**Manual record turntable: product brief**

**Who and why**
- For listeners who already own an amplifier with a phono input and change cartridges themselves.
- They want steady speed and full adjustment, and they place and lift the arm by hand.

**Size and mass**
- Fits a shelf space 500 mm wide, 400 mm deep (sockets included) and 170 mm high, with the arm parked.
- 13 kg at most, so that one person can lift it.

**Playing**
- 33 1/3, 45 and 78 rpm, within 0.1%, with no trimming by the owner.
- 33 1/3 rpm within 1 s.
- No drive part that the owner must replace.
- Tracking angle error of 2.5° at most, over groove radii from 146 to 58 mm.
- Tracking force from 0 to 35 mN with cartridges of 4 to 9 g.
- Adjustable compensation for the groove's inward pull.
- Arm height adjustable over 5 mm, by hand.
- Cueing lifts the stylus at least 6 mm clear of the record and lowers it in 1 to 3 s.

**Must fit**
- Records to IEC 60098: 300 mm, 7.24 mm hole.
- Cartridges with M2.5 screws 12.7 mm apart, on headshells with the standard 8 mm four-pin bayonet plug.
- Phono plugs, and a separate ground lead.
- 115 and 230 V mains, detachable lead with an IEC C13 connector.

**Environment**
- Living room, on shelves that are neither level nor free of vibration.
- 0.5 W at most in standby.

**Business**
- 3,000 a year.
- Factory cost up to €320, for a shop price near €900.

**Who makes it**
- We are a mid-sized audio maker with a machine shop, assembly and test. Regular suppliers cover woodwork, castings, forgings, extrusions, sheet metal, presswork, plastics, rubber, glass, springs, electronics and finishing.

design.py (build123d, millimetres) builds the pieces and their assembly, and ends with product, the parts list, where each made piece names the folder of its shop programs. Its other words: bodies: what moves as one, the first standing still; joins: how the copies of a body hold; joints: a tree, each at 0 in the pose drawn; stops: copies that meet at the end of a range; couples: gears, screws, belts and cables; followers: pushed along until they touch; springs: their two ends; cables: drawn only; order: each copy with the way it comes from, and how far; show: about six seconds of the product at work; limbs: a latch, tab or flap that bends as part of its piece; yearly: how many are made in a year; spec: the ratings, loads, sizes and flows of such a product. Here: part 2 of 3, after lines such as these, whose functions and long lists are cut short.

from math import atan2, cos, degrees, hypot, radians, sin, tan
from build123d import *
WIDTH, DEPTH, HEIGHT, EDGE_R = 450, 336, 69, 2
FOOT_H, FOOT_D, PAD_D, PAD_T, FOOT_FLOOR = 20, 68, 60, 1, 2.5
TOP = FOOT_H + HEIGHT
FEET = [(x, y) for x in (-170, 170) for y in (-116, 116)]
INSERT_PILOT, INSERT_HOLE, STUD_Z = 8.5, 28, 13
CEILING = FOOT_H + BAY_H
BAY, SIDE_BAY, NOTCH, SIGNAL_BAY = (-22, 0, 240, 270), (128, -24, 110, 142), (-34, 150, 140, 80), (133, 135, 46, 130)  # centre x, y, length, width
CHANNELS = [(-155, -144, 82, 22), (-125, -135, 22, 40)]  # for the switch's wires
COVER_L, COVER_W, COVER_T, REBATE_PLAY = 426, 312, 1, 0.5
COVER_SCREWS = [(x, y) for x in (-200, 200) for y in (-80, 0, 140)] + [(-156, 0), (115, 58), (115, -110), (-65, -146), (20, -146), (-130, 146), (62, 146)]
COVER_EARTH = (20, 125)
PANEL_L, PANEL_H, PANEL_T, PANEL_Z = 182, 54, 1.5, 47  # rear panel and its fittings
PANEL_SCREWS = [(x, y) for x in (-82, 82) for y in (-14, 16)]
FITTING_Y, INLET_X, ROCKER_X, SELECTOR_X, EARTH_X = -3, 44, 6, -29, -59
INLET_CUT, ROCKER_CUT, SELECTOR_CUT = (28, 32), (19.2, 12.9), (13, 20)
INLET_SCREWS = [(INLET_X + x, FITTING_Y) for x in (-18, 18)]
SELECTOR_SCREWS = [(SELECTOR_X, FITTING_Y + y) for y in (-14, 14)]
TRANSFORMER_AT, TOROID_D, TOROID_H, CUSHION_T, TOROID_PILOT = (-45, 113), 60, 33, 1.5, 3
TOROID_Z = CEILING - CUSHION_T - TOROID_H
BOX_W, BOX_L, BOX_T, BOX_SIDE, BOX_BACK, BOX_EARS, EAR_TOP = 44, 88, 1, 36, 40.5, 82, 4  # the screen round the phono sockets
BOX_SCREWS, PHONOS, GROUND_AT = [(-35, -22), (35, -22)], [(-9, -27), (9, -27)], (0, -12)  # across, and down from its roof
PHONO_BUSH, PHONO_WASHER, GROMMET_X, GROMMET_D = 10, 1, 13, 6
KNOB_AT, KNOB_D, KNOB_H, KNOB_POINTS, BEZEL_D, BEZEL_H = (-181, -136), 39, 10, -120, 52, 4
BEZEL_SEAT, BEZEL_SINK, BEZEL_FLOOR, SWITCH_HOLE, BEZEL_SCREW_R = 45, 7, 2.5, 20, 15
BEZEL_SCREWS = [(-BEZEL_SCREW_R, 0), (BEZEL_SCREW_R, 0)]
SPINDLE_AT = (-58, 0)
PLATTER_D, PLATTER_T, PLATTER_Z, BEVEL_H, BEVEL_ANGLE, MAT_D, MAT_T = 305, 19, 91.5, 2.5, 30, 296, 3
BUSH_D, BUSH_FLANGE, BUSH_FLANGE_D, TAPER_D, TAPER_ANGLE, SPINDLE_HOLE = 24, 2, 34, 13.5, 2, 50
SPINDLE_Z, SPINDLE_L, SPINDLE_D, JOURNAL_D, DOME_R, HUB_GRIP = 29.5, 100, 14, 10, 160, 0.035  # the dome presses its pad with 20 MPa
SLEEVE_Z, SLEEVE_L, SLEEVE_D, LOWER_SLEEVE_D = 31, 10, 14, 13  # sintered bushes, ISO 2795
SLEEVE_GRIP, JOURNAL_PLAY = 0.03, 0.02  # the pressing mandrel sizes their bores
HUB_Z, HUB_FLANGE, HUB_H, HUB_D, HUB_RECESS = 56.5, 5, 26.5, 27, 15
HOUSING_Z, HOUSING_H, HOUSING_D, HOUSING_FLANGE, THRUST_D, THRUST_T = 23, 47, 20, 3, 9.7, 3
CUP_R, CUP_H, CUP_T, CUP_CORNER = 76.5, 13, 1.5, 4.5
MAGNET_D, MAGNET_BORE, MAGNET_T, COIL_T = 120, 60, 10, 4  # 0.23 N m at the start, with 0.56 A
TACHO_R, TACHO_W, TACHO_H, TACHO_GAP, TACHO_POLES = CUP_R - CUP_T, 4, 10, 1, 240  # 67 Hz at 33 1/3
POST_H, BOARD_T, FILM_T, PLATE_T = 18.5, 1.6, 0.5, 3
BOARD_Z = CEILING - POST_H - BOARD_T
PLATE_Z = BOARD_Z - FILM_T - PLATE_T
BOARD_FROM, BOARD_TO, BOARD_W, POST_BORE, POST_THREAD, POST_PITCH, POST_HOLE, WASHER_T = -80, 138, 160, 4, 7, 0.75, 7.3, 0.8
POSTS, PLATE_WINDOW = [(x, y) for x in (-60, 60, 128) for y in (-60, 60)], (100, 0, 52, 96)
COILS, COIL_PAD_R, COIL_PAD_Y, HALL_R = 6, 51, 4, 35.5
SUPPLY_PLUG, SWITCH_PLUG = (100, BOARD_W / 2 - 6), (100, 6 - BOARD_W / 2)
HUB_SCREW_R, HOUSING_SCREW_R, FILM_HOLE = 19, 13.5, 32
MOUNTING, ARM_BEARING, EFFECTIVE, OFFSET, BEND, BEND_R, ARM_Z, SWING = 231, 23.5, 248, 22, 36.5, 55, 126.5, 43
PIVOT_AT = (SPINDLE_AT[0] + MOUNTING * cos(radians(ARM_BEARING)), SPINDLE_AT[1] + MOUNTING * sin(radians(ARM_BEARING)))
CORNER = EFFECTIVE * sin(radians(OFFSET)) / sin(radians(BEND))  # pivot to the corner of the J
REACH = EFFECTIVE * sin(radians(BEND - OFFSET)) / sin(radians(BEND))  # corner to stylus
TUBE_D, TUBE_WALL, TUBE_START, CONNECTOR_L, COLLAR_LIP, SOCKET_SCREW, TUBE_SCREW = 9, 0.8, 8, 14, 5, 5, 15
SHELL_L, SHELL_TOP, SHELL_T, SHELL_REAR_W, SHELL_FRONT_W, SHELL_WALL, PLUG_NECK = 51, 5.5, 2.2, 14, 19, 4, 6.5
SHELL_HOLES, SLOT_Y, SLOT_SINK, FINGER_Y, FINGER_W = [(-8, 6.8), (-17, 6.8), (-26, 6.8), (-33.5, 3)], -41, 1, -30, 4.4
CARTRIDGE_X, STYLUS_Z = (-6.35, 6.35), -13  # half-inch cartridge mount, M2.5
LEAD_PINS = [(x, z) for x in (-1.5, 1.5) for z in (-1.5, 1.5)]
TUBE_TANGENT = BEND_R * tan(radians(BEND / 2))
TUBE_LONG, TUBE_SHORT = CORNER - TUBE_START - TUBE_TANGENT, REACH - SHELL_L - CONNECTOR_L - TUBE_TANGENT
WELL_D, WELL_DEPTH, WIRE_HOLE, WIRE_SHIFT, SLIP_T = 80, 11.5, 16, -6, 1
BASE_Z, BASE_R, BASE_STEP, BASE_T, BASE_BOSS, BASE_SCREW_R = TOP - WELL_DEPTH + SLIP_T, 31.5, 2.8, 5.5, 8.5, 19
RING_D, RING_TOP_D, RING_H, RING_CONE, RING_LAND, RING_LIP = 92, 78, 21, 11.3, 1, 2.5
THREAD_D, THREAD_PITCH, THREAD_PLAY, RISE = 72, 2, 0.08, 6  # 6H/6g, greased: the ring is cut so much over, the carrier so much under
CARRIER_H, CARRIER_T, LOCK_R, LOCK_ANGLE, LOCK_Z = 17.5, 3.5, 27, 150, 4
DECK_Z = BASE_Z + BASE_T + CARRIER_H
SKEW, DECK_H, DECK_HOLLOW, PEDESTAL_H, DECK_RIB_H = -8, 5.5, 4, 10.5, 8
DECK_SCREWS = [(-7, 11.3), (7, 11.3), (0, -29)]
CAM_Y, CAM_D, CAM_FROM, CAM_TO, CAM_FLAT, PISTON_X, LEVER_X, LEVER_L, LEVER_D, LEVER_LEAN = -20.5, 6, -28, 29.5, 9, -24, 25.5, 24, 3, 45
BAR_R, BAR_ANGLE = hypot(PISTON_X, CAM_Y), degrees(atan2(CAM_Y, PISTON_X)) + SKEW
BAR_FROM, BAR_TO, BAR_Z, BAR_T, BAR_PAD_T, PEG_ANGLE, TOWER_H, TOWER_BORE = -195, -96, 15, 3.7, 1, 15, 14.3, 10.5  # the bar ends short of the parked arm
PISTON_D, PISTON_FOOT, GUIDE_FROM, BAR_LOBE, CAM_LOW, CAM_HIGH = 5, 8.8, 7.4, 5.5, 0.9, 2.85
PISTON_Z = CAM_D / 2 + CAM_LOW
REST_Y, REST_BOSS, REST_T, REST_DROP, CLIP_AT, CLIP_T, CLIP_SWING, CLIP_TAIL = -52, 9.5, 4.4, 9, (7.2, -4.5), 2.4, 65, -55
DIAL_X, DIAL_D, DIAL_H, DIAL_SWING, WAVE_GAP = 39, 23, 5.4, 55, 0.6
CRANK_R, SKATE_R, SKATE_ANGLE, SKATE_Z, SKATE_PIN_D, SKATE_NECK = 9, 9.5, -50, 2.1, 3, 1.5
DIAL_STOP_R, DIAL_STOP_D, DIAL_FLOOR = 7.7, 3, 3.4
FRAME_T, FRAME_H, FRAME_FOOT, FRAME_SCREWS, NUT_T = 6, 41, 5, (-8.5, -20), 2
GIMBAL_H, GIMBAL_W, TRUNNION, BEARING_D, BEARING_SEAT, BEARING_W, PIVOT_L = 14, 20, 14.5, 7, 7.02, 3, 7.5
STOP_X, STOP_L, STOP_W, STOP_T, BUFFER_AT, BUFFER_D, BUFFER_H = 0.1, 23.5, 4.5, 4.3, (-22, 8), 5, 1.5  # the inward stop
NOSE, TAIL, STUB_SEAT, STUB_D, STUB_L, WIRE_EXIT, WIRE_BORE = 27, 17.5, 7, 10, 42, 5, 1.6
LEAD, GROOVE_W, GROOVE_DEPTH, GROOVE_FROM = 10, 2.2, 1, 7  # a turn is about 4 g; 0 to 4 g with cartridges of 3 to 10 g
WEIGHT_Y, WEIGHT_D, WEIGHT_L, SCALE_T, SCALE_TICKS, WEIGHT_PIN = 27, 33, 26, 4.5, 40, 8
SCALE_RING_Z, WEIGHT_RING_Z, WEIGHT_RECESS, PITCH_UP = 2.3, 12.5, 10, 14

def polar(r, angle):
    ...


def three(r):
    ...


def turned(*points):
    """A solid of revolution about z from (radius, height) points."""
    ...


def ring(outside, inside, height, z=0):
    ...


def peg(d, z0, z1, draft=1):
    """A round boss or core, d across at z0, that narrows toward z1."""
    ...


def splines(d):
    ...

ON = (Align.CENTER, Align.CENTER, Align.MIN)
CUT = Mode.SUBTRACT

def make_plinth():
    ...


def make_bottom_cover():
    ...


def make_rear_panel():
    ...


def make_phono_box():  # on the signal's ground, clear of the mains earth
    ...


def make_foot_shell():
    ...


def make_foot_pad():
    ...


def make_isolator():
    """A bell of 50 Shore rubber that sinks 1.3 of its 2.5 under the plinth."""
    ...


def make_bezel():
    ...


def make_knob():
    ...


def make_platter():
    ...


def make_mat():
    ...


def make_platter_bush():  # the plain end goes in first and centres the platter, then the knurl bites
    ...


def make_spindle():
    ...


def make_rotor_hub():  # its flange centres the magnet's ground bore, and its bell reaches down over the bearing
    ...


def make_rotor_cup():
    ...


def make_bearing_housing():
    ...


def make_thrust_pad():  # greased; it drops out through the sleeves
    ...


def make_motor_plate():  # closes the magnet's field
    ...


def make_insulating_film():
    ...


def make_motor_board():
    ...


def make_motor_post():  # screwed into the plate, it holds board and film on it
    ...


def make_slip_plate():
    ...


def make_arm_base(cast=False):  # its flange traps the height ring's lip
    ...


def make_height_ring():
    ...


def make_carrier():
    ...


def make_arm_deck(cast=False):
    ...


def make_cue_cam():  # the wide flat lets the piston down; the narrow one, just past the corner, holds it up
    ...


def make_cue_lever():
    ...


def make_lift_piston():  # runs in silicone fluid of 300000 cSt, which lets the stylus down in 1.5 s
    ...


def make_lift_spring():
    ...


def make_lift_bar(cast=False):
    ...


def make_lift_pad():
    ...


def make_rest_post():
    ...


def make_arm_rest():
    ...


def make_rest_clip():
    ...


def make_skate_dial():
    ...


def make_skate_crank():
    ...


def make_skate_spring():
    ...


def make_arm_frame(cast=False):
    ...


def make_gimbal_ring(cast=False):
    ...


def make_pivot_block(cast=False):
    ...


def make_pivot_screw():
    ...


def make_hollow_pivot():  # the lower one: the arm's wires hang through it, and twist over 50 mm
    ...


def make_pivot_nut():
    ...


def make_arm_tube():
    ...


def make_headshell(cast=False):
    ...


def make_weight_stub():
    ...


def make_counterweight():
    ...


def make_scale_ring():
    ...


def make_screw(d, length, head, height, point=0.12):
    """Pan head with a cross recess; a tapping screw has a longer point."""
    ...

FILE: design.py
def make_wood_screw(length):
    return turned((0, -length), (1.75, 4.2 - length), (1.75, -1.75), (3.5, 0), (0, 0))


def make_nut(d, flats, height):
    with BuildPart() as p:
        with BuildSketch():
            RegularPolygon(flats / 2, 6, major_radius=False)
            Circle(d / 2, mode=CUT)
        extrude(amount=height)
    return p.part

def make_set_screw(d, length):
    with BuildPart() as p:
        add(turned((0, -length), (0.38 * d, -length), (d / 2, 0.12 * d - length), (d / 2, 0), (0, 0)))
        with BuildSketch():
            RegularPolygon(d / 4, 6, major_radius=False)
        extrude(amount=-0.6 * d, mode=CUT)
    return p.part


def make_bush(outside):
    r, bore = (outside + SLEEVE_GRIP) / 2, JOURNAL_D / 2
    return turned((bore, 0), (r - 0.1, 0), (r, 0.4), (r, SLEEVE_L), (bore, SLEEVE_L))


def make_buffer():
    with BuildPart() as p:
        add(peg(BUFFER_D, 0, BUFFER_H, 0))
        fillet(p.edges().sort_by(Axis.Z)[-1], 1.2)
    return p.part


def make_foot_stud():
    with BuildPart() as p:
        add(make_nut(6, 10, 4))
        add(peg(6, -20, 4, 0))
    return p.part


def make_skate_pin():
    with BuildPart() as p:
        add(peg(SKATE_PIN_D, -1.5, 13.5, 0))
        add(ring(4, SKATE_NECK, 1, -0.5), mode=CUT)
    return p.part


def make_coil():
    with BuildPart() as p:
        with BuildSketch() as s:
            Polygon((18, -9.5), (66, -37), (66, 37), (18, 9.5), align=None)
            fillet(s.vertices(), 10)
            Polygon((30, -2.5), (54, -16), (54, 16), (30, 2.5), align=None, mode=CUT)
        extrude(amount=COIL_T)
        with Locations((COIL_PAD_R + 1.5, -COIL_PAD_Y), (COIL_PAD_R + 1.5, COIL_PAD_Y)):
            Box(4, 0.4, 0.4, align=ON)
    return p.part


def make_transformer():
    with BuildPart() as p:
        add(ring(TOROID_D, 4.5, TOROID_H))
        fillet([e for e in p.edges().filter_by(GeomType.CIRCLE) if e.radius > 5], 4)
    return p.part


def make_earth_lug():
    with BuildPart() as p:
        with Locations((6, 0)):
            Box(6, 3, 0.8, align=ON)
        with Locations((10, 0, -1.8)):
            Box(6, 3, 2.6, align=ON)
        add(ring(8, 4.3, 0.8))
    return p.part


def make_panel_unit(cut, depth, flange, screws, opening, tags):
    """The mains inlet or the voltage selector: a flange outside the panel, a body with tags inside."""
    with BuildPart() as p:
        with BuildSketch():
            RectangleRounded(*flange, 3)
            with Locations(*screws):
                Circle(1.7, mode=CUT)
        extrude(amount=2.5)
        with Locations((0, 0, -depth)):
            Box(cut[0] - 0.4, cut[1] - 0.4, depth, align=ON)
        with Locations((0, 0, 2.5)):
            Box(*opening, mode=CUT)
        with Locations(*[(x, y, -depth - 2.5) for x, y in tags]):
            Box(2.8, 0.8, 5)
    return p.part


def make_rocker():
    with BuildPart() as p:
        Box(21, 15, 2, align=ON)
        with Locations((0, 0, -11)):
            Box(19, 12.7, 11, align=ON)
        with Locations((-3.5, 0, -14), (3.5, 0, -14)):
            Box(0.8, 4.8, 6.2)
        with BuildSketch(Plane.XZ):
            Polygon((-8, 2), (8, 2), (8, 5.1), (-8, 3), align=None)
        extrude(amount=5, both=True)
    return p.part


def make_phono_socket():  # 8.3 sleeve and 3.2 pin, IEC 60603-14
    return turned((0, -14), (1, -14), (1, -9), (4, -9), (4, 0), (6, 0), (6, 2), (4.15, 2), (4.15, 11), (1.6, 11), (1.6, 0), (0, 0))


def make_speed_switch():
    with BuildPart() as p:
        add(turned((0, -12), (8, -12), (8, 0), (3.5, 0), (3.5, 6), (3, 6), (3, 0), (0, 0)))
        with Locations((0, 6.5)):
            Cylinder(1, 2, align=ON)
        with Locations(*[(x, 0, -14) for x in SWITCH_TAGS]):
            Box(0.4, 1.5, 4)
    return p.part


def make_switch_shaft():
    with BuildPart() as p:
        Cylinder(3, BEZEL_SINK, align=ON)
        extrude(Pos(0, 0, BEZEL_SINK) * splines(6), KNOB_H - 2.2, taper=0.55)
        with Locations((0, 0, BEZEL_SINK + 1)):
            Box(1, 6, KNOB_H, align=ON, mode=CUT)
    return p.part


def make_collar():  # a ridge keeps it on the socket
    with BuildPart() as p:
        add(turned((4, 1.3), (6, 1.3), (6.5, 1.8), (6.5, 7), (6.8, 7.2), (6.8, 11.3), (6.3, 11.5), (6.3, 13), (5.6, CONNECTOR_L - 0.2),
                   (5, CONNECTOR_L - 0.2), (5, 7), (5.6, 7), (5.6, COLLAR_LIP), (4, COLLAR_LIP)))
        with BuildSketch(Plane.XY.offset(7)):
            with PolarLocations(6.9, 36):
                Rectangle(0.6, 0.6, rotation=45)
        extrude(amount=4.5, mode=CUT)
        for z in (8.1, 9.1, 10.1):
            add(ring(14, 13.1, 0.3, z), mode=CUT)
    return p.part


def make_socket():
    with BuildPart() as p:
        add(turned((4, COLLAR_LIP), (5.6, COLLAR_LIP), (5.6, 7), (5, 7), (5, CONNECTOR_L), (3.65, CONNECTOR_L),
                   (3.65, CONNECTOR_L + 9), (0, CONNECTOR_L + 9), (0, 11), (4, 11)))
        with Locations(Pos(0, 0, CONNECTOR_L + SOCKET_SCREW) * ALONG_Y):
            Cylinder(1, 4, align=ON, mode=CUT)
    return p.part


def make_plug():  # 8 mm four-pin bayonet plug
    neck = PLUG_NECK / 2 - 0.015
    with BuildPart() as p:
        add(turned((0, -SHELL_WALL), (neck, -SHELL_WALL), (neck, 0), (5.2, 0), (5.2, 1), (4, 1), (4, 11), (0, 11)))
        with Locations(*LEAD_PINS):
            add(peg(1.2, -SHELL_WALL - 4, -SHELL_WALL, 0))
    return p.part


def make_cartridge():
    top = SHELL_TOP - SHELL_T
    with BuildPart() as p:
        with Locations((0, SLOT_Y + 2.5, top - 3.75)):
            Box(16.6, 12, 7.5)
        with BuildSketch(Plane.YZ):
            Polygon((SLOT_Y - 3, top), (SLOT_Y - 6, top - 1), (-SHELL_L - 3, -4.5), (-SHELL_L - 3, -5.5), (SLOT_Y - 3, -5.5), align=None)
        extrude(amount=4.7, both=True)
        with Locations(*[(x, SLOT_Y) for x in CARTRIDGE_X]):
            Hole(1.25)
        with Locations(*[Pos(2 * x, SLOT_Y + 8.5, z - 1.5) * ALONG_Y for x, z in LEAD_PINS]):
            add(peg(1.4, 0, 6, 0))
    return p.part


def make_cartridge_can():
    with BuildPart() as p:
        with Locations((0, SLOT_Y + 3, -6.7)):
            Box(7, 12, 5)
        with Locations((0, SLOT_Y - 1.3, -9.2)):  # the stylus holder pushes in here
            Cylinder(1, 3, align=ON, mode=CUT)
    return p.part


def make_stylus():
    with BuildPart() as p:
        with BuildSketch(Plane.YZ):
            Polygon((-SHELL_L - 3, -5.5), (-SHELL_L - 1.5, -11.6), (SLOT_Y + 3, -10.8), (SLOT_Y, -5.5), align=None)
        extrude(amount=4.7, both=True)
        add(make_cartridge_can(), mode=CUT)
        with BuildSketch(Plane.XZ.offset(SHELL_L - 4)):
            Polygon((-2, -13), (2, -13), (1, -9.8), (-1, -9.8), align=None)
        extrude(amount=8, mode=CUT)
        with BuildSketch(Plane.YZ):  # cantilever and tip
            Polygon((4.5 - SHELL_L, -10), (-SHELL_L - 0.4, STYLUS_Z + 0.9), (-SHELL_L, STYLUS_Z), (0.4 - SHELL_L, STYLUS_Z + 0.7), (4.5 - SHELL_L, -10.7), align=None)
        extrude(amount=0.3, both=True)
    return p.part


def make_cartridge_screw():
    with BuildPart() as p:
        add(turned((0, -6), (1.25, -6), (1.25, 0), (2, 0), (2, 1), (1.5, 1.5), (0, 1.5)))
        with Locations((0, 0, 1.5)):
            Box(0.6, 5, 1.6, mode=CUT)
    return p.part


# ---- Places

FLIP, ALONG_Y, UPRIGHT = Rot(180, 0, 0), Rot(-90, 0, 0), Rot(90, 0, 0)
PANEL = Location(Plane((NOTCH[0], DEPTH / 2, PANEL_Z), x_dir=(-1, 0, 0), z_dir=(0, 1, 0)))
BOX, GROMMET_AT = Pos(SIGNAL_BAY[0], DEPTH / 2, CEILING - 2 * BOX_T), (GROMMET_X, PIVOT_AT[1] - DEPTH / 2)
MOTOR, KNOB, BASE = Pos(*SPINDLE_AT), Pos(*KNOB_AT, TOP), Pos(*PIVOT_AT, BASE_Z)
DECK, ARM = Pos(*PIVOT_AT, DECK_Z), Pos(*PIVOT_AT, ARM_Z)
CUE, GIMBAL, REST = DECK * Rot(0, 0, SKEW), ARM * Rot(0, 0, -BEND), ARM * Pos(0, REST_Y) * UPRIGHT
LOCK = DECK * Rot(0, 0, LOCK_ANGLE) * Pos(LOCK_R, 0)
SHELL_ON_ARM = Pos(0, -CORNER) * Rot(0, 0, -BEND) * Pos(0, SHELL_L - REACH)
SHELL, WEIGHT = ARM * SHELL_ON_ARM, ARM * Pos(0, WEIGHT_Y) * ALONG_Y
PIVOTS = [GIMBAL * Pos(0, 0, GIMBAL_H), GIMBAL * FLIP * Pos(0, 0, GIMBAL_H), *[GIMBAL * Rot(0, a, 0) * Pos(0, 0, TRUNNION) for a in (90, -90)]]
TRUNNIONS = [Rot(0, 0, turn - BEND) * Rot(0, 90, 0) for turn in (0, 180)]
PIVOT_SCREWS = ["Pivot screw-1", "Hollow pivot-1", "Pivot screw-2", "Pivot screw-3"]
BAR_HUB, TUBE_KEY, CLIP = Rot(0, 0, BAR_ANGLE) * Pos(BAR_R, 0), Pos(0, -TUBE_SCREW) * Rot(0, -90, 0), REST * Pos(0, 0, -REST_T / 2 - CLIP_T)
SKATE_PIN = (DECK * Pos(*polar(SKATE_R, SKATE_ANGLE - BEND), SKATE_Z)).position
SKATE_PEG = (CUE * Pos(DIAL_X, CRANK_R, SKATE_Z - 0.4)).position
SKATE_WAY = (SKATE_PEG - SKATE_PIN).normalized()
SKATE_FROM, SKATE_TO = SKATE_PIN + SKATE_WAY * SKATE_PIN_D / 2, SKATE_PEG - SKATE_WAY * SKATE_NECK / 2
TAGS, SWITCH_TAGS = [(x, y) for x in (-4, 4) for y in (-6, 0, 6)], (-4.5, -1.5, 1.5, 4.5)


def fitting(x, z=PANEL_T):
    return PANEL * Pos(x, FITTING_Y, z)


def on_box(place, z=BOX_T):
    return BOX * Pos(place[0], z, place[1]) * ALONG_Y

STUDS = [(fitting(EARTH_X), PANEL_T), (Pos(*COVER_EARTH, FOOT_H) * FLIP, COVER_T)]
LUGS = [place * Pos(0, 0, -sheet - z) for place, sheet in STUDS for z in (1.3, 5.3)]  # each under its own nut
MOTOR_FEET = [MOTOR * Pos(*place, PLATE_Z - WASHER_T) for place in POSTS]
MOTOR_LUG = MOTOR_FEET[3] * Pos(0, 0, -0.8) * Rot(0, 0, 90)  # drains the platter's static

if __name__ == "__main__":
    m3x6, m4x12, nut4 = make_screw(3, 6, 5.6, 2.4), make_screw(4, 12, 8, 3.1), make_nut(4, 7, 3.2)

    short, long = make_screw(3.5, 16, 6.6, 2.9, 0.8), make_screw(3.5, 38, 6.6, 2.9, 0.8)
    small, wood = make_screw(2.2, 6.5, 4.2, 1.8, 0.8), make_wood_screw(20)
    isolator, coil, pivot_screw, pivot_nut = make_isolator(), make_coil(), make_pivot_screw(), make_pivot_nut()
    assembly = Compound(children=[
        Pos(0, 0, FOOT_H) * make_plinth(),  # Plinth-1
        Pos(0, 0, FOOT_H) * make_bottom_cover(),  # Bottom cover-1
        *[Pos(*place, FOOT_H) * FLIP * short for place in COVER_SCREWS],  # Cover screw
        *[Pos(*place, FOOT_H + COVER_T) * ring(10, 6, 25) for place in FEET],  # Foot insert
        *[Pos(*place, STUD_Z) * FLIP * make_foot_stud() for place in FEET],  # Foot stud
        *[Pos(*place) * isolator for place in FEET],  # Isolator
        *[Pos(*place, PAD_T) * make_foot_shell() for place in FEET],  # Foot shell
        *[Pos(*place) * make_foot_pad() for place in FEET],  # Foot pad
        PANEL * make_rear_panel(),  # Rear panel-1
        *[PANEL * Pos(*place, PANEL_T) * short for place in PANEL_SCREWS],  # Panel screw
        fitting(INLET_X) * make_panel_unit(INLET_CUT, 20, (44, 36), [(x - INLET_X, 0) for x, _ in INLET_SCREWS], (24, 16, 32), TAGS[::2]),  # Mains inlet-1
        fitting(SELECTOR_X) * make_panel_unit(SELECTOR_CUT, 12, (16, 35), [(0, y - FITTING_Y) for _, y in SELECTOR_SCREWS], (7, 12, 3), TAGS),  # Voltage selector-1
        *[PANEL * Pos(*place, PANEL_T + 2.5) * make_screw(3, 10, 5.6, 2.4) for place in INLET_SCREWS + SELECTOR_SCREWS],  # Fitting screw
        *[PANEL * Pos(*place) * FLIP * make_nut(3, 5.5, 4) for place in INLET_SCREWS + SELECTOR_SCREWS],  # Fitting nut
        fitting(ROCKER_X) * make_rocker(),  # Mains switch-1
        *[place * m4x12 for place, _ in STUDS],  # Earth screw
        *[place * Pos(0, 0, 0.8) * ring(8, 4.3, 0.5) for place in LUGS[::2]],  # Earth washer
        *[place * make_earth_lug() for place in (*LUGS, MOTOR_LUG)],  # Earth lug
        *[place * FLIP * nut4 for place in LUGS],  # Earth nut
        BOX * make_phono_box(),  # Phono box-1
        *[on_box(place) * short for place in BOX_SCREWS],  # Box screw
        BOX * Pos(*GROMMET_AT) * (ring(GROMMET_D + 2, 3, BOX_T + 2, -1) - ring(GROMMET_D + 3, GROMMET_D, BOX_T)),  # Grommet-1
        *[on_box(place) * (ring(13, 8.1, PHONO_WASHER) + ring(PHONO_BUSH, 8.1, 0.8, -0.8)) for place in PHONOS],  # Phono bush
        *[on_box(place, BOX_T + PHONO_WASHER) * make_phono_socket() for place in PHONOS],  # Phono socket
        *[on_box(place, -PHONO_WASHER) * ring(13, 8.1, PHONO_WASHER) for place in PHONOS],  # Phono washer
        *[on_box(place, -PHONO_WASHER - 2) * make_nut(8, 11, 2) for place in PHONOS],  # Phono nut
        on_box(GROUND_AT) * turned((0, -10), (2, -10), (2, 0), (4, 0), (4, 4), (5, 4), (5, 12), (0, 12)),  # Ground post-1
        on_box(GROUND_AT, -3.2) * nut4,  # Ground nut-1
        Pos(*TRANSFORMER_AT, TOROID_Z) * make_transformer(),  # Transformer-1
        *[Pos(*TRANSFORMER_AT, z) * ring(50, 4.5, CUSHION_T) for z in (CEILING - CUSHION_T, TOROID_Z - CUSHION_T)],  # Transformer pad
        Pos(*TRANSFORMER_AT, TOROID_Z - CUSHION_T - 1) * ring(50, 4.5, 1),  # Transformer disc-1
        Pos(*TRANSFORMER_AT, TOROID_Z - CUSHION_T - 1) * FLIP * make_screw(4.2, 50, 8, 3.5, 0.8),  # Transformer screw-1
        KNOB * make_bezel(),  # Bezel-1
        *[KNOB * Pos(*place, BEZEL_FLOOR - BEZEL_SINK) * wood for place in BEZEL_SCREWS],  # Bezel screw
        KNOB * Pos(0, 0, -BEZEL_SINK) * make_speed_switch(),  # Speed switch-1
        KNOB * Pos(0, 0, -BEZEL_SINK) * Rot(0, 0, KNOB_POINTS) * make_switch_shaft(),  # Switch shaft-1
        KNOB * Pos(0, 0, BEZEL_FLOOR - BEZEL_SINK) * make_nut(7, 10, 2),  # Switch nut-1
        KNOB * Rot(0, 0, KNOB_POINTS) * make_knob(),  # Knob-1
        MOTOR * Pos(0, 0, PLATE_Z) * make_motor_plate(),  # Motor plate-1
        MOTOR * Pos(0, 0, PLATE_Z + PLATE_T) * make_insulating_film(),  # Insulating film-1
        MOTOR * Pos(0, 0, BOARD_Z) * make_motor_board(),  # Motor board-1
        *[MOTOR * Pos(0, 0, BOARD_Z + BOARD_T) * place * coil for place in PolarLocations(0, COILS)],  # Stator coil
        *[MOTOR * Pos(*place, CEILING - POST_H) * make_motor_post() for place in POSTS],  # Motor post
        *[place * ring(9, 4.3, WASHER_T) for place in MOTOR_FEET],  # Motor washer
        *[place * FLIP * long for place in (*MOTOR_FEET[:3], MOTOR_LUG, *MOTOR_FEET[4:])],  # Motor screw
        MOTOR * Pos(0, 0, HOUSING_Z) * make_bearing_housing(),  # Bearing housing-1
        *[MOTOR * Pos(*place, PLATE_Z - HOUSING_FLANGE) * FLIP * m3x6 for place in three(HOUSING_SCREW_R)],  # Housing screw
        MOTOR * Pos(0, 0, SPINDLE_Z - THRUST_T) * make_thrust_pad(),  # Thrust pad-1
        MOTOR * Pos(0, 0, SLEEVE_Z) * make_bush(LOWER_SLEEVE_D),  # Lower sleeve-1
        MOTOR * Pos(0, 0, HOUSING_Z + HOUSING_H - SLEEVE_L) * make_bush(SLEEVE_D),  # Bearing sleeve-1
        MOTOR * Pos(0, 0, SPINDLE_Z) * make_spindle(),  # Spindle-1
        MOTOR * Pos(0, 0, HUB_Z) * make_rotor_hub(),  # Rotor hub-1
        MOTOR * Pos(0, 0, HUB_Z + HUB_FLANGE) * make_rotor_cup(),  # Rotor cup-1
        *[MOTOR * Pos(*place, HUB_Z + HUB_FLANGE + CUP_T) * m3x6 for place in three(HUB_SCREW_R)],  # Hub screw
        MOTOR * Pos(0, 0, HUB_Z + HUB_FLANGE - MAGNET_T) * ring(MAGNET_D, MAGNET_BORE, MAGNET_T),  # Rotor magnet-1
        MOTOR * Pos(0, 0, BOARD_Z + BOARD_T + TACHO_GAP) * ring(2 * TACHO_R - 0.1, 2 * (TACHO_R - TACHO_W), TACHO_H),  # Tacho magnet-1
        MOTOR * Pos(0, 0, PLATTER_Z - BUSH_FLANGE) * make_platter_bush(),  # Platter bush-1
        MOTOR * Pos(0, 0, PLATTER_Z) * make_platter(),  # Platter-1
        MOTOR * Pos(0, 0, PLATTER_Z + PLATTER_T) * make_mat(),  # Mat-1
        BASE * Pos(0, 0, -SLIP_T) * make_slip_plate(),  # Slip plate-1
        BASE * make_height_ring(),  # Height ring-1
        BASE * make_arm_base(),  # Arm base-1
        *[BASE * Pos(*place, BASE_T) * wood for place in three(BASE_SCREW_R)],  # Base screw
        BASE * Pos(0, 0, BASE_T) * make_carrier(),  # Carrier-1
        DECK * make_arm_deck(),  # Arm deck-1
        *[DECK * Pos(*place, -CARRIER_T) * FLIP * make_screw(2.9, 9.5, 5.5, 2.4, 0.8) for place in DECK_SCREWS],  # Deck screw
        LOCK * Pos(0, 0, REST_BOSS + RISE) * turned((0, -38), (2, -38), (2, -30), (2.49, -30), (2.49, 0), (4.5, 0), (4.5, 4), (0, 4)),  # Guide post-1
        LOCK * Pos(2.49, 0, LOCK_Z) * Rot(0, 90, 0) * turned((0, 0), (1.5, 0), (1.5, 10), (4.5, 10), (4.5, 14), (0, 14)),  # Lock screw-1
        CUE * Pos(CAM_FROM, CAM_Y, CAM_D / 2) * Location(Plane.YZ) * make_cue_cam(),  # Cue cam-1
        CUE * Pos(LEVER_X, CAM_Y, CAM_D / 2) * Rot(-LEVER_LEAN, 0, 0) * make_cue_lever(),  # Cue lever-1
        CUE * Pos(PISTON_X, CAM_Y, PISTON_Z) * make_lift_piston(),  # Lift piston-1
        CUE * Pos(PISTON_X, CAM_Y, PISTON_Z + 1) * make_lift_spring(),  # Lift spring-1
        DECK * Pos(0, 0, BAR_Z) * make_lift_bar(),  # Lift bar-1
        DECK * BAR_HUB * Pos(PISTON_D / 2 - 0.02 + 3, 0, BAR_Z + BAR_T / 2) * Rot(0, 90, 0) * make_set_screw(2, 3),  # Bar screw-1
        DECK * Pos(0, 0, BAR_Z + BAR_T) * make_lift_pad(),  # Lift pad-1
        DECK * Pos(0, REST_Y, REST_BOSS) * make_rest_post(),  # Rest post-1
        REST * make_arm_rest(),  # Arm rest-1
        CLIP * make_rest_clip(),  # Rest clip-1
        CLIP * Pos(*CLIP_AT) * FLIP * ring(7, 4.6, WAVE_GAP),  # Clip washer-1
        CLIP * Pos(*CLIP_AT, -WAVE_GAP) * FLIP * ring(7, 3.2, 0.5),  # Clip cover washer-1
        CLIP * Pos(*CLIP_AT, -WAVE_GAP - 0.5) * FLIP * small,  # Clip screw-1
        CUE * Pos(DIAL_X, 0, DECK_HOLLOW) * make_skate_crank(),  # Skate crank-1
        CUE * Pos(DIAL_X, 0, DECK_H) * ring(12, 6.4, WAVE_GAP),  # Dial washer-1
        CUE * Pos(DIAL_X, 0, DECK_H + WAVE_GAP) * make_skate_dial(),  # Skate dial-1
        CUE * Pos(DIAL_X, 0, DECK_H + WAVE_GAP + DIAL_FLOOR) * small,  # Dial screw-1
        Location(Plane(SKATE_FROM, z_dir=SKATE_WAY)) * make_skate_spring(),  # Skate spring-1
        Pos(SKATE_PIN) * make_skate_pin(),  # Skate pin-1
        DECK * Pos(0, 0, DECK_H) * make_arm_frame(),  # Arm frame-1
        *[DECK * Pos(x, 0, DECK_HOLLOW) * FLIP * m3x6 for x in FRAME_SCREWS],  # Frame screw
        DECK * Pos(BUFFER_AT[0], -FRAME_T / 2, DECK_H + BUFFER_AT[1]) * UPRIGHT * make_buffer(),  # Buffer-1
        GIMBAL * make_gimbal_ring(),  # Gimbal ring-1
        *[place * FLIP * ring(BEARING_D, 4.6, BEARING_W) for place in PIVOTS],  # Outer race
        *[place * FLIP * ring(4.3, 3, BEARING_W) for place in PIVOTS],  # Inner race
        *[PIVOTS[k] * pivot_screw for k in (0, 2, 3)],  # Pivot screw
        PIVOTS[1] * make_hollow_pivot(),  # Hollow pivot-1
        *[place * Pos(0, 0, PIVOT_L - NUT_T) * pivot_nut for place in PIVOTS],  # Pivot nut
        ARM * make_pivot_block(),  # Pivot block-1
        ARM * ring(WIRE_EXIT, WIRE_EXIT - 1, 4.5, -8),  # Block sleeve-1
        DECK * ring(4, 3, CARRIER_T + 2, -CARRIER_T - 1),  # Deck sleeve-1
        ARM * make_arm_tube(),  # Arm tube-1
        ARM * TUBE_KEY * Pos(0, 0, TUBE_D / 2 - TUBE_WALL + 4) * make_set_screw(2.5, 4),  # Tube screw-1
        SHELL * ALONG_Y * make_socket(),  # Headshell socket-1
        SHELL * ALONG_Y * make_collar(),  # Locking collar-1
        SHELL * Pos(0, CONNECTOR_L + SOCKET_SCREW, -TUBE_D / 2) * FLIP * make_screw(2, 3, 4, 1.6),  # Socket screw-1
        SHELL * ALONG_Y * make_plug(),  # Headshell plug-1
        SHELL * make_headshell(),  # Headshell-1
        SHELL * Pos(0, -SHELL_WALL / 2, 0.015 - PLUG_NECK / 2 - 3) * FLIP * make_set_screw(2, 3),  # Plug screw-1
        SHELL * make_cartridge(),  # Cartridge-1
        SHELL * make_cartridge_can(),  # Cartridge can-1
        SHELL * make_stylus(),  # Stylus-1
        *[SHELL * Pos(x, SLOT_Y, SHELL_TOP - SLOT_SINK) * make_cartridge_screw() for x in CARTRIDGE_X],  # Cartridge screw
        ARM * Pos(0, TAIL) * ALONG_Y * Rot(0, 0, 90 - 360 * (WEIGHT_Y + WEIGHT_PIN - TAIL - GROOVE_FROM) / LEAD) * make_weight_stub(),  # Weight stub-1
        WEIGHT * make_counterweight(),  # Counterweight-1
        WEIGHT * Pos(0, STUB_D / 2 - GROOVE_DEPTH + 0.15, WEIGHT_PIN) * ALONG_Y * ring(2, 0, 12),  # Weight pin-1
        WEIGHT * Pos(0, 0, WEIGHT_RING_Z) * Torus(5.5, 0.75),  # Weight O-ring-1
        WEIGHT * Pos(0, 0, SCALE_RING_Z) * Torus(7.75, 0.75),  # Scale O-ring-1
        WEIGHT * make_scale_ring(),  # Scale ring-1
    ])


# ---- The product

def at(place, *point):
    return list((place * Pos(*point)).position if point else place.position)


def way(place, *direction):
    return list((place * Pos(*direction)).position - place.position)


def thread(d, pitch, start, end, male=False):
    return {"male": male, "d": d, "pitch": pitch, "from": start, "to": end}


def made(material, finish, *threads, **words):
    return {"material": material, "finish": finish, **({"threads": list(threads)} if threads else {}), **words}


def bought(name, finish, material, grams, *threads):
    return {"bought": name, "grams": grams, **made(material, finish, *threads)}


def copies(name, count):
    return [f"{name}-{i + 1}" for i in range(count)]

def put(names, direction=None, travel=30, **words):
    names = [n if n[0] == "@" or n[-1].isdigit() else n + "-1" for n in ([names] if isinstance(names, str) else names)]
    return {"put": names, **({"from": direction, "travel": travel} if direction else {}), **words}


def cable(d, colour, *stations):
    return {"d": d, "finish": colour + " plastic", "through": [list(s) for s in stations]}


def tag(x, k, depth):
    return at(fitting(x), *TAGS[k], -depth - 5)


UP, DOWN, BACK, FRONT, LEFT, RIGHT = [0, 0, 1], [0, 0, -1], [0, 1, 0], [0, -1, 0], [-1, 0, 0], [1, 0, 0]
AHEAD, ASTERN = way(SHELL, 0, -1, 0), way(SHELL, 0, 1, 0)
PAINT, PLASTIC, ANODISED = "black paint", "black plastic", "black anodised"
ALU, CAST_ALU, BRASS, STEEL, ACETAL = "aluminium 6061-T6", "aluminium A380", "brass C360", "steel DC01", "acetal (POM)"
MADE = {
    "Plinth": made("MDF", "white paint"), "Bottom cover": made(STEEL, PAINT), "Rear panel": made(STEEL, PAINT), "Phono box": made(STEEL, PAINT),
    "Isolator": made("rubber NR", "black rubber"), "Foot shell": made("ABS", PLASTIC), "Foot pad": made("felt", "black felt"),
    "Bezel": made("ABS", PLASTIC), "Knob": made("ABS", "#2c2c30 plastic"),
    "Motor plate": made(STEEL, "zinc steel", *[thread(POST_THREAD, POST_PITCH, [x, y, PLATE_T], [x, y, 0]) for x, y in POSTS]),
    "Motor post": made(ALU, "aluminium", thread(POST_THREAD, POST_PITCH, [0, 0, 0.2 - BOARD_T - FILM_T - PLATE_T], [0, 0, -BOARD_T], True)),
    "Insulating film": made("PET", "white plastic"), "Motor board": made("FR4", "green"),
    "Bearing housing": made(BRASS, "brass"), "Thrust pad": made(ACETAL, "white plastic"), "Spindle": made("stainless steel 420", "stainless steel"),
    "Rotor hub": made(ALU, "aluminium"), "Rotor cup": made(STEEL, "zinc steel"), "Platter bush": made(BRASS, "brass"),
    "Platter": made(ACETAL, PLASTIC), "Mat": made("felt", "#3c3c42 felt"),
    "Slip plate": made(ACETAL, PLASTIC), "Arm base": made("zinc", "zinc"), "Arm deck": made("zinc", PAINT),
    "Height ring": made(CAST_ALU, PAINT, thread(THREAD_D, THREAD_PITCH, [0, 0, RING_H], [0, 0, RING_LIP + 3.5])),
    "Carrier": made(ALU, ANODISED, thread(THREAD_D, THREAD_PITCH, [0, 0, 0], [0, 0, CARRIER_H - 5], True)),
    "Cue cam": made(BRASS, "nickel", thread(LEVER_D, 0.5, *[[*polar(r, 90 - LEVER_LEAN), LEVER_X - CAM_FROM] for r in (3, -3)])),
    "Cue lever": made("aluminium 7075-T6", ANODISED, thread(LEVER_D, 0.5, [0, 0, -2.5], [0, 0, 3], True)),
    "Lift piston": made(BRASS, "brass"), "Lift spring": made("spring steel", "steel"), "Lift bar": made("zinc", PAINT),
    "Lift pad": made("rubber", "black rubber"), "Rest post": made(ALU, ANODISED), "Arm rest": made("PA6-GF30", PLASTIC),
    "Rest clip": made(ACETAL, PLASTIC), "Skate crank": made(ACETAL, PLASTIC), "Skate dial": made("ABS", PLASTIC),
    "Skate spring": made("spring steel", "steel"),
    "Arm frame": made(CAST_ALU, PAINT, thread(4, 0.5, [0, 0, 0], [0, 0, FRAME_FOOT]), thread(4, 0.5, [0, 0, FRAME_H - NUT_T], [0, 0, FRAME_H - 7])),
    "Gimbal ring": made(CAST_ALU, PAINT, *[thread(4, 0.5, [k * GIMBAL_W, 0, 0], [k * (TRUNNION + 1), 0, 0]) for k in (-1, 1)]),
    **{name: made(BRASS, "nickel", thread(4, 0.5, [0, 0, 0], [0, 0, PIVOT_L], True)) for name in ("Pivot screw", "Hollow pivot")},
    "Pivot nut": made(BRASS, "nickel", thread(4, 0.5, [0, 0, 0], [0, 0, NUT_T])),
    "Pivot block": made(CAST_ALU, "#38383c paint"), "Arm tube": made("aluminium 6063-T6", ANODISED), "Headshell": made(CAST_ALU, PAINT),
    "Weight stub": made(ALU, ANODISED), "Counterweight": made("free-cutting steel 11SMnPb30", "#46464b paint"), "Scale ring": made("ABS", PLASTIC),
}
STANDARD = {
    "Cover screw": "TAPPING 3.5x16", "Panel screw": "TAPPING 3.5x16", "Motor screw": "TAPPING 3.5x38", "Transformer screw": "TAPPING 4.2x50",
    "Deck screw": "TAPPING 2.9x9.5", "Clip screw": "TAPPING 2.2x6.5", "Dial screw": "TAPPING 2.2x6.5", "Bezel screw": "WOOD 3.5x20", "Base screw": "WOOD 3.5x20",
    "Fitting screw": "ISO7045 M3x10", "Housing screw": "ISO7045 M3x6", "Hub screw": "ISO7045 M3x6", "Frame screw": "ISO7045 M3x6",
    "Earth screw": "ISO7045 M4x12", "Socket screw": "ISO7045 M2x3", "Foot stud": "ISO4017 M6x20", "Earth nut": "ISO4032 M4", "Ground nut": "ISO4032 M4",
    "Fitting nut": "ISO10511 M3", "Clip cover washer": "ISO7089 M3", "Motor washer": "ISO7089 M4", "Box screw": "TAPPING 3.5x16",
    "Bar screw": "ISO4026 M2x3", "Plug screw": "ISO4026 M2x3", "Tube screw": "ISO4026 M2.5x4",
    "Outer race": "BEARING 683", "Inner race": "BEARING 683", "Weight O-ring": "ORING 9.5x1.5", "Mains switch": "SWITCH rocker",
}
SWITCH, CONNECTOR, CARTRIDGE = "rotary switch, 4 detented positions, knurled shaft, 24 V", "4-pin bayonet headshell connector, 5 mV signal", "moving-magnet cartridge 3.5 mV"
UNITS = {
    "Foot insert": bought("screw-in wood insert M6x25", "zinc steel", "steel", 8, thread(10, -2.5, [0, 0, 0], [0, 0, 25], True), thread(6, 1, [0, 0, 0], [0, 0, 25])),
    "Clip washer": bought("light wave spring washer 4.6 x 7, free height 1.2, 10 N", "blackened steel", "spring steel", 0.05),
    "Dial washer": bought("light wave spring washer 6.4 x 12, free height 1.3, 8 N", "blackened steel", "spring steel", 0.1),
    "Earth washer": bought("toothed lock washer M4", "zinc steel", "spring steel", 0.2),
    "Skate pin": bought("necked grooved pin 3 x 15, DIN 1469", "steel", "steel", 0.8),
    "Mains inlet": bought("IEC C14 mains inlet 250 V with fuse T 125 mA (T 250 mA for 115 V)", PLASTIC, "PA6 V0", 18),
    "Voltage selector": bought("voltage selector slide switch 115/230 V", "red plastic", "PA6 V0", 8),
    "Phono socket": bought("insulated phono socket, gold-plated", "gold", "brass", 6, thread(8, 0.75, [0, 0, 0], [0, 0, -9], True)),
    "Phono bush": bought("nylon shoulder washer 8 x 10 x 13", "white plastic", "PA6", 0.1),
    "Phono washer": bought("nylon washer 8 x 13 x 1", "white plastic", "PA6", 0.1),
    "Grommet": bought("rubber grommet 3 x 6", "black rubber", "rubber EPDM", 0.1),
    "Buffer": bought("self-adhesive rubber buffer 5 x 1.5", "black rubber", "rubber", 0.03),
    "Scale O-ring": bought("O-ring 14x1.5, silicone, 40 Shore", "black rubber", "silicone", 0.1),  # it slips before the weight does
    "Bearing sleeve": bought("oil-impregnated sintered bush 10 x 14 x 10, ISO 2795", "bronze", "sintered bronze", 5),
    "Lower sleeve": bought("oil-impregnated sintered bush 10 x 13 x 10, ISO 2795", "bronze", "sintered bronze", 4),
    "Phono nut": bought("thin nut M8x0.75", "gold", "brass", 1, thread(8, 0.75, [0, 0, 0], [0, 0, 2])),
    "Ground post": bought("ground binding post M4", "nickel", "brass", 7, thread(4, 0.7, [0, 0, 0], [0, 0, -10], True)),
    "Transformer": bought("toroidal safety transformer 2 x 115 V to 12 V, 20 VA, no-load loss 0.3 W at most, potted centre, with thermal fuse", PLASTIC, "steel", 380),
    "Transformer pad": bought("neoprene toroid mounting pad 50", "black rubber", "rubber CR", 4),
    "Transformer disc": bought("toroid mounting disc 50", "zinc steel", "steel", 15),
    "Earth lug": bought("crimp ring terminal M4", "nickel", "copper", 0.6),
    "Block sleeve": bought("silicone wire sleeve 5 x 4", "black rubber", "silicone", 0.04),
    "Deck sleeve": bought("silicone wire sleeve 4 x 3", "black rubber", "silicone", 0.1),
    "Weight pin": bought("slotted spring pin 2 x 12, ISO 8752", "blackened steel", "spring steel", 0.2),
    "Speed switch": bought(SWITCH, "zinc steel", "steel", 7, thread(7, 0.75, [0, 0, 0], [0, 0, 6], True)),
    "Switch shaft": bought(SWITCH, "aluminium", "aluminium", 1),
    "Switch nut": bought("thin nut M7x0.75", "zinc steel", "steel", 1, thread(7, 0.75, [0, 0, 0], [0, 0, 2])),
    "Stator coil": bought("self-bonded air-core motor coil, 315 turns, 8 ohm", "copper", "copper", 35),
    "Rotor magnet": bought("ferrite ring magnet 120 x 60 x 10, ground bore, 8 poles", "dark grey", "ferrite", 415),
    "Tacho magnet": bought(f"bonded ferrite ring magnet 150 x 142 x 10, {TACHO_POLES} poles", "dark grey", "ferrite", 65),
    "Guide post": bought("shoulder screw 5 x 30, M4, class 12.9", "blackened steel", "steel", 7, thread(4, 0.7, [0, 0, -30], [0, 0, -38], True)),
    "Lock screw": bought("knurled thumb screw M3x10", "blackened steel", "steel", 2, thread(3, 0.5, [0, 0, 10], [0, 0, 0], True)),
    "Headshell socket": bought(CONNECTOR, ANODISED, "aluminium", 2, thread(2, 0.4, [0, 3.65, CONNECTOR_L + SOCKET_SCREW], [0, 0, CONNECTOR_L + SOCKET_SCREW])),
    "Locking collar": bought(CONNECTOR, ANODISED, "aluminium", 2, thread(8, 1, [0, 0, 1.3], [0, 0, COLLAR_LIP])),
    "Headshell plug": bought("4-pin bayonet headshell plug, 5 mV signal", "nickel", "aluminium", 2.5, thread(8, 1, [0, 0, 1], [0, 0, COLLAR_LIP], True)),
    "Cartridge": bought(CARTRIDGE, PLASTIC, "ABS", 4, *[thread(2.5, 0.45, [x, SLOT_Y, SHELL_TOP - SHELL_T], [x, SLOT_Y, -4]) for x in CARTRIDGE_X]),
    "Cartridge can": bought(CARTRIDGE, "nickel", "steel", 1.6), "Stylus": bought(CARTRIDGE, "#2f9e4f plastic", "ABS", 0.5),
    "Cartridge screw": bought("slotted cartridge screw M2.5x6", "stainless steel", "stainless steel", 0.3, thread(2.5, 0.45, [0, 0, 0], [0, 0, -6], True)),
}


def mains_wiring():
    """Live runs from the fused inlet through the switch. The selector's middle tags take the primaries' inner ends:
    to neutral and live for 115 V, or to each other through the link for 230 V."""
    rocker = [at(fitting(ROCKER_X), x, 0, -17) for x in (3.5, -3.5)]
    selector = [tag(SELECTOR_X, k, 12) for k in range(6)]
    primaries = [at(Pos(*TRANSFORMER_AT, TOROID_Z + TOROID_H / 2), *polar(TOROID_D / 2, a)) for a in (60, 52, 44, 36)]
    lugs = [at(place, 13, 0, -0.5) for place in (*LUGS, MOTOR_LUG)]
    runs = [("brown", tag(INLET_X, 2, 20), FRONT, rocker[0], BACK), ("brown", rocker[1], FRONT, selector[3], BACK),
            ("blue", tag(INLET_X, 0, 20), FRONT, selector[0], BACK), ("black", selector[2], FRONT, selector[5], BACK),
            ("green", tag(INLET_X, 4, 20), FRONT, lugs[0], RIGHT), ("green", lugs[1], LEFT, lugs[2], LEFT), ("green", lugs[3], RIGHT, lugs[4], FRONT),
            *[("red", selector[k], FRONT, end, FRONT) for k, end in zip((3, 1, 4, 0), primaries)]]
    return [cable(1.8, colour, ("plinth", a, da), ("plinth", b, db)) for colour, a, da, b, db in runs]


def motor_wiring():
    """Both plugs go in from the side, at the board's rear and front edges."""
    plugs, edge = BOARD_Z + BOARD_T + 2.5, BOARD_W / 2 - 2
    return [*[cable(1.4, "yellow", ("plinth", [TRANSFORMER_AT[0] + TOROID_D / 2, TRANSFORMER_AT[1] + x, TOROID_Z + TOROID_H / 2], RIGHT),
                    ("plinth", at(MOTOR, SUPPLY_PLUG[0] + x, edge + 15, plugs), FRONT),
                    ("plinth", at(MOTOR, SUPPLY_PLUG[0] + x, edge, plugs), FRONT)) for x in (-1, 1)],
            *[cable(1.1, "grey", ("plinth", at(KNOB, x, 0, -BEZEL_SINK - 16), DOWN), ("plinth", [KNOB_AT[0] + 20, CHANNELS[0][1] + x, plugs], RIGHT),
                    ("plinth", [CHANNELS[1][0] - x, CHANNELS[1][1], plugs], BACK), ("plinth", [-100, x - edge - 35, plugs], RIGHT),
                    ("plinth", at(MOTOR, SWITCH_PLUG[0] - x / 1.5, -edge - 15, plugs), BACK),
                    ("plinth", at(MOTOR, SWITCH_PLUG[0] - x / 1.5, -edge, plugs), BACK)) for x in SWITCH_TAGS]]


def signal_wiring():
    """Four leads from cartridge to plug; then four litz wires and the arm's ground through the tube and down the upright axis into the phono box."""
    colours = ("green", "red", "blue", "white")
    leads = [cable(0.9, colour, ("arm", at(SHELL, 2 * x, SLOT_Y + 14.5, z - 1.5), ASTERN), ("arm", at(SHELL, 1.6 * x, -17, 0.6 * z + 0.5), ASTERN),
                   ("arm", at(SHELL, x, -SHELL_WALL - 4, z), ASTERN)) for colour, (x, z) in zip(colours, LEAD_PINS)]
    ends = [at(on_box(place, BOX_T + PHONO_WASHER), *point) for place in PHONOS for point in ((3, 0, -9), (0, 0, -14))] + [at(on_box(GROUND_AT), 0, 0, -10)]
    wires = []
    for colour, end, (x, y) in zip(colours + ("black",), ends, [polar(0.35, 72 * k) for k in range(5)]):
        wires.append(cable(0.35, colour, ("arm", at(SHELL, x, CONNECTOR_L + 9, y), ASTERN), ("arm", at(ARM, x, -TUBE_START - TUBE_LONG - TUBE_TANGENT / 2, y), BACK),
                           ("arm", at(ARM, x, -4, y), BACK), ("arm", at(ARM, x, y, -4), DOWN), ("carrier", at(ARM, x, y, BEARING_W - GIMBAL_H), DOWN),
                           ("carrier", at(DECK, x, y, -CARRIER_T - 1), DOWN), ("plinth", at(BASE, x + WIRE_SHIFT / 2, y, 0), DOWN),
                           ("plinth", at(BOX * Pos(*GROMMET_AT), x, y, BOX_T + 1), DOWN), ("plinth", at(BOX * Pos(*GROMMET_AT), x, y, -4), DOWN), ("plinth", end, BACK)))
    return leads + wires


def pivot_steps(k):
    out = way(PIVOTS[k - 1], 0, 0, 1)
    return [put(PIVOT_SCREWS[k - 1], out, 12), put(f"Pivot nut-{k}", out, 5)]


def bearing_step(k):
    return put([f"Outer race-{k}", f"Inner race-{k}"], way(PIVOTS[k - 1], 0, 0, 1), 6)


def screws(name, count, direction, travel=25):
    return put(copies(name, count), direction, travel)


ORDER = [
    put("Plinth"), screws("Foot insert", 4, DOWN),
    *[put(name, DOWN, 55) for name in ("Transformer pad-1", "Transformer", "Transformer pad-2", "Transformer disc", "Transformer screw")],
    {"group": "selector", "steps": [put("Bezel"), put(["Speed switch", "Switch shaft"], DOWN), put("Switch nut", UP)]},
    put("@selector", UP), screws("Bezel screw", 2, UP), put("Knob", UP),
    {"group": "motor", "steps": [
        put("Motor plate"), put("Bearing housing", DOWN, 35), screws("Housing screw", 3, DOWN),
        put("Lower sleeve", UP, 45), put("Bearing sleeve", UP), put("Thrust pad", UP, 50),
        put("Insulating film", UP), put("Motor board", UP), screws("Motor post", 6, UP), screws("Stator coil", COILS, UP),
        {"group": "rotor", "steps": [put("Spindle"), put("Rotor hub", DOWN, 60), put("Rotor cup", UP, 90), screws("Hub screw", 3, UP),
                                     put("Rotor magnet", DOWN, 45), put("Tacho magnet", DOWN, 45)]},
        put("@rotor", UP, 45)]},
    put("@motor", DOWN, 120), screws("Motor washer", 6, DOWN), put("Earth lug-5", DOWN), screws("Motor screw", 6, DOWN, 45),
    {"group": "panel", "steps": [
        put("Rear panel"), put(["Mains inlet", "Voltage selector", "Mains switch", "Earth screw"], BACK),
        screws("Fitting screw", 4, BACK), screws("Fitting nut", 4, FRONT),
        *[put(name, FRONT) for name in ("Earth washer-1", "Earth lug-1", "Earth nut-1", "Earth lug-2", "Earth nut-2")]]},
    put("@panel", BACK, 40), screws("Panel screw", 4, BACK),
    {"group": "outputs", "steps": [
        put("Phono box"), put("Grommet", UP), screws("Phono bush", 2, BACK), put(["Ground post", *copies("Phono socket", 2)], BACK),
        screws("Phono washer", 2, FRONT), put(["Ground nut", *copies("Phono nut", 2)], FRONT)]},
    put("@outputs", DOWN, 50), screws("Box screw", 2, BACK),
    put("Slip plate", UP), put("Height ring", UP), put("Arm base", UP), screws("Base screw", 3, UP, 40),
    {"group": "tonearm", "steps": [
        put("Arm deck"), put("Rest post", UP), put("Arm rest", UP), put("Rest clip", BACK, 6),
        put("Clip washer", BACK, 5), put("Clip cover washer", BACK, 5), put("Clip screw", BACK, 9),
        put("Lift spring", DOWN), put("Lift piston", DOWN), put("Cue cam", DOWN), put("Cue lever", way(CUE * Rot(-LEVER_LEAN, 0, 0), 0, 0, 1)),
        put("Skate crank", DOWN), put("Dial washer", UP), put("Skate dial", UP), put("Dial screw", UP),
        {"group": "gimbal", "steps": [
            put("Gimbal ring"), bearing_step(1), bearing_step(2), put("Skate pin", DOWN),
            {"group": "block", "steps": [put("Pivot block"), put("Block sleeve", DOWN), bearing_step(3), bearing_step(4)]},
            put("@block", ASTERN, 45, turn={"at": at(ARM), "axis": UP, "angle": -45}), *pivot_steps(3), *pivot_steps(4),
            put("Arm frame", LEFT, 40), put("Buffer", FRONT, 4), *pivot_steps(1), *pivot_steps(2)]},
        put("@gimbal", UP), screws("Frame screw", 2, DOWN),
        put("Skate spring", DOWN),
        put("Carrier", DOWN), screws("Deck screw", 3, DOWN), put("Deck sleeve", DOWN), put("Lock screw", way(LOCK, 1, 0, 0), 15),
        put("Lift bar", UP), put("Bar screw", way(BAR_HUB, 1, 0, 0), 6), put("Lift pad", UP),
        {"group": "wand", "steps": [put("Arm tube"), put(["Headshell socket", "Locking collar"], AHEAD), put("Socket screw", DOWN)]},
        put("@wand", FRONT, 130), put("Tube screw", LEFT, 40),
        put("Weight stub", BACK)]},  # the wires are drawn down the axis before the stub closes the block
    put("@tonearm", UP),  # drawn in by turning the height ring
    put("Guide post", UP, 45),
    {"group": "cover", "steps": [
        put("Bottom cover"), put("Earth screw-2", DOWN), *[put(name, UP) for name in ("Earth washer-2", "Earth lug-3", "Earth nut-3", "Earth lug-4", "Earth nut-4")]]},
    put("@cover", DOWN), screws("Cover screw", len(COVER_SCREWS), DOWN),
    *[step for k in range(1, 5) for step in (
        {"group": f"whole foot {k}", "steps": [put(f"Foot stud-{k}"), put(f"Isolator-{k}", DOWN), put(f"Foot shell-{k}", DOWN), put(f"Foot pad-{k}", DOWN)]},
        put(f"@whole foot {k}", DOWN))],
    {"group": "platter", "steps": [put("Platter"), put("Platter bush", DOWN)]}, put("@platter", UP, 70), put("Mat", UP, 50),
    {"group": "weight", "steps": [put("Counterweight"), put("Weight pin", DOWN), put("Weight O-ring", BACK), put("Scale O-ring", FRONT), put("Scale ring", FRONT)]},
    put("@weight", BACK, 40, lead=LEAD, at=at(ARM)),
    {"group": "head", "steps": [put("Headshell"), put("Headshell plug", ASTERN), put("Plug screw", DOWN),
                                put(["Cartridge", "Cartridge can", "Stylus"], DOWN, 12), screws("Cartridge screw", 2, UP)]},
    put("@head", AHEAD),
]
CUE_UP, PITCH_AXIS, WOUND_IN = 2 * LEVER_LEAN, way(GIMBAL, -1, 0, 0), 360 * (TAIL - WEIGHT_Y) / LEAD


def joint(name, kind, on, moves, place, axis, span=None, **words):
    return {"name": name, "type": kind, "on": on, "moves": moves, "at": at(place), "axis": axis, **({"range": span} if span else {}), **words}


def join(kind, *pairs):
    return [[*[n if n[-1].isdigit() else n + "-1" for n in pair], kind] for pair in pairs]


def ones(*names):
    return [n if n[-1].isdigit() else n + "-1" for n in names]


product = {
    "name": "Direct-drive record turntable",
    "yearly": 3000,
    "pieces": {**{name: {"folder": name.lower().replace(" ", "_"), **words} for name, words in MADE.items()},
               **{name: {"bought": size} for name, size in STANDARD.items()}, **UNITS},
    "bodies": {
        "plinth": ones("Plinth"),
        "rotor": ones("Spindle", "Rotor hub", "Rotor cup", "Rotor magnet", "Tacho magnet", "Platter bush", "Platter", "Mat", *copies("Hub screw", 3)),
        "knob": ones("Knob", "Switch shaft"), "ring": ones("Height ring"), "lock": ones("Lock screw"),
        "carrier": ones("Carrier", "Arm deck", "Arm frame", "Rest post", "Arm rest", "Clip washer", "Clip cover washer", "Clip screw",
                        "Dial washer", "Skate spring", "Deck sleeve", "Buffer",
                        *copies("Deck screw", 3), *copies("Frame screw", 2), *PIVOT_SCREWS[:2], *copies("Pivot nut", 2), *copies("Inner race", 2)),
        "cam": ones("Cue cam", "Cue lever"), "bar": ones("Lift piston", "Lift spring", "Lift bar", "Bar screw", "Lift pad"), "clip": ones("Rest clip"),
        "dial": ones("Skate dial", "Skate crank", "Dial screw"),
        "gimbal": ones("Gimbal ring", "Skate pin", *copies("Outer race", 2), *PIVOT_SCREWS[2:], *[f"{n}-{k}" for n in ("Pivot nut", "Inner race") for k in (3, 4)]),
        "arm": ones("Pivot block", "Outer race-3", "Outer race-4", "Arm tube", "Headshell socket", "Locking collar", "Socket screw", "Headshell plug",
                    "Headshell", "Cartridge", "Cartridge can", "Stylus", *copies("Cartridge screw", 2), "Weight stub", "Block sleeve", "Tube screw", "Plug screw"),
        **{f"foot {k}": [f"{n}-{k}" for n in ("Foot stud", "Isolator", "Foot shell", "Foot pad")] for k in range(1, 5)},
        "weight": ones("Counterweight", "Weight pin", "Weight O-ring", "Scale O-ring"), "scale": ones("Scale ring")},
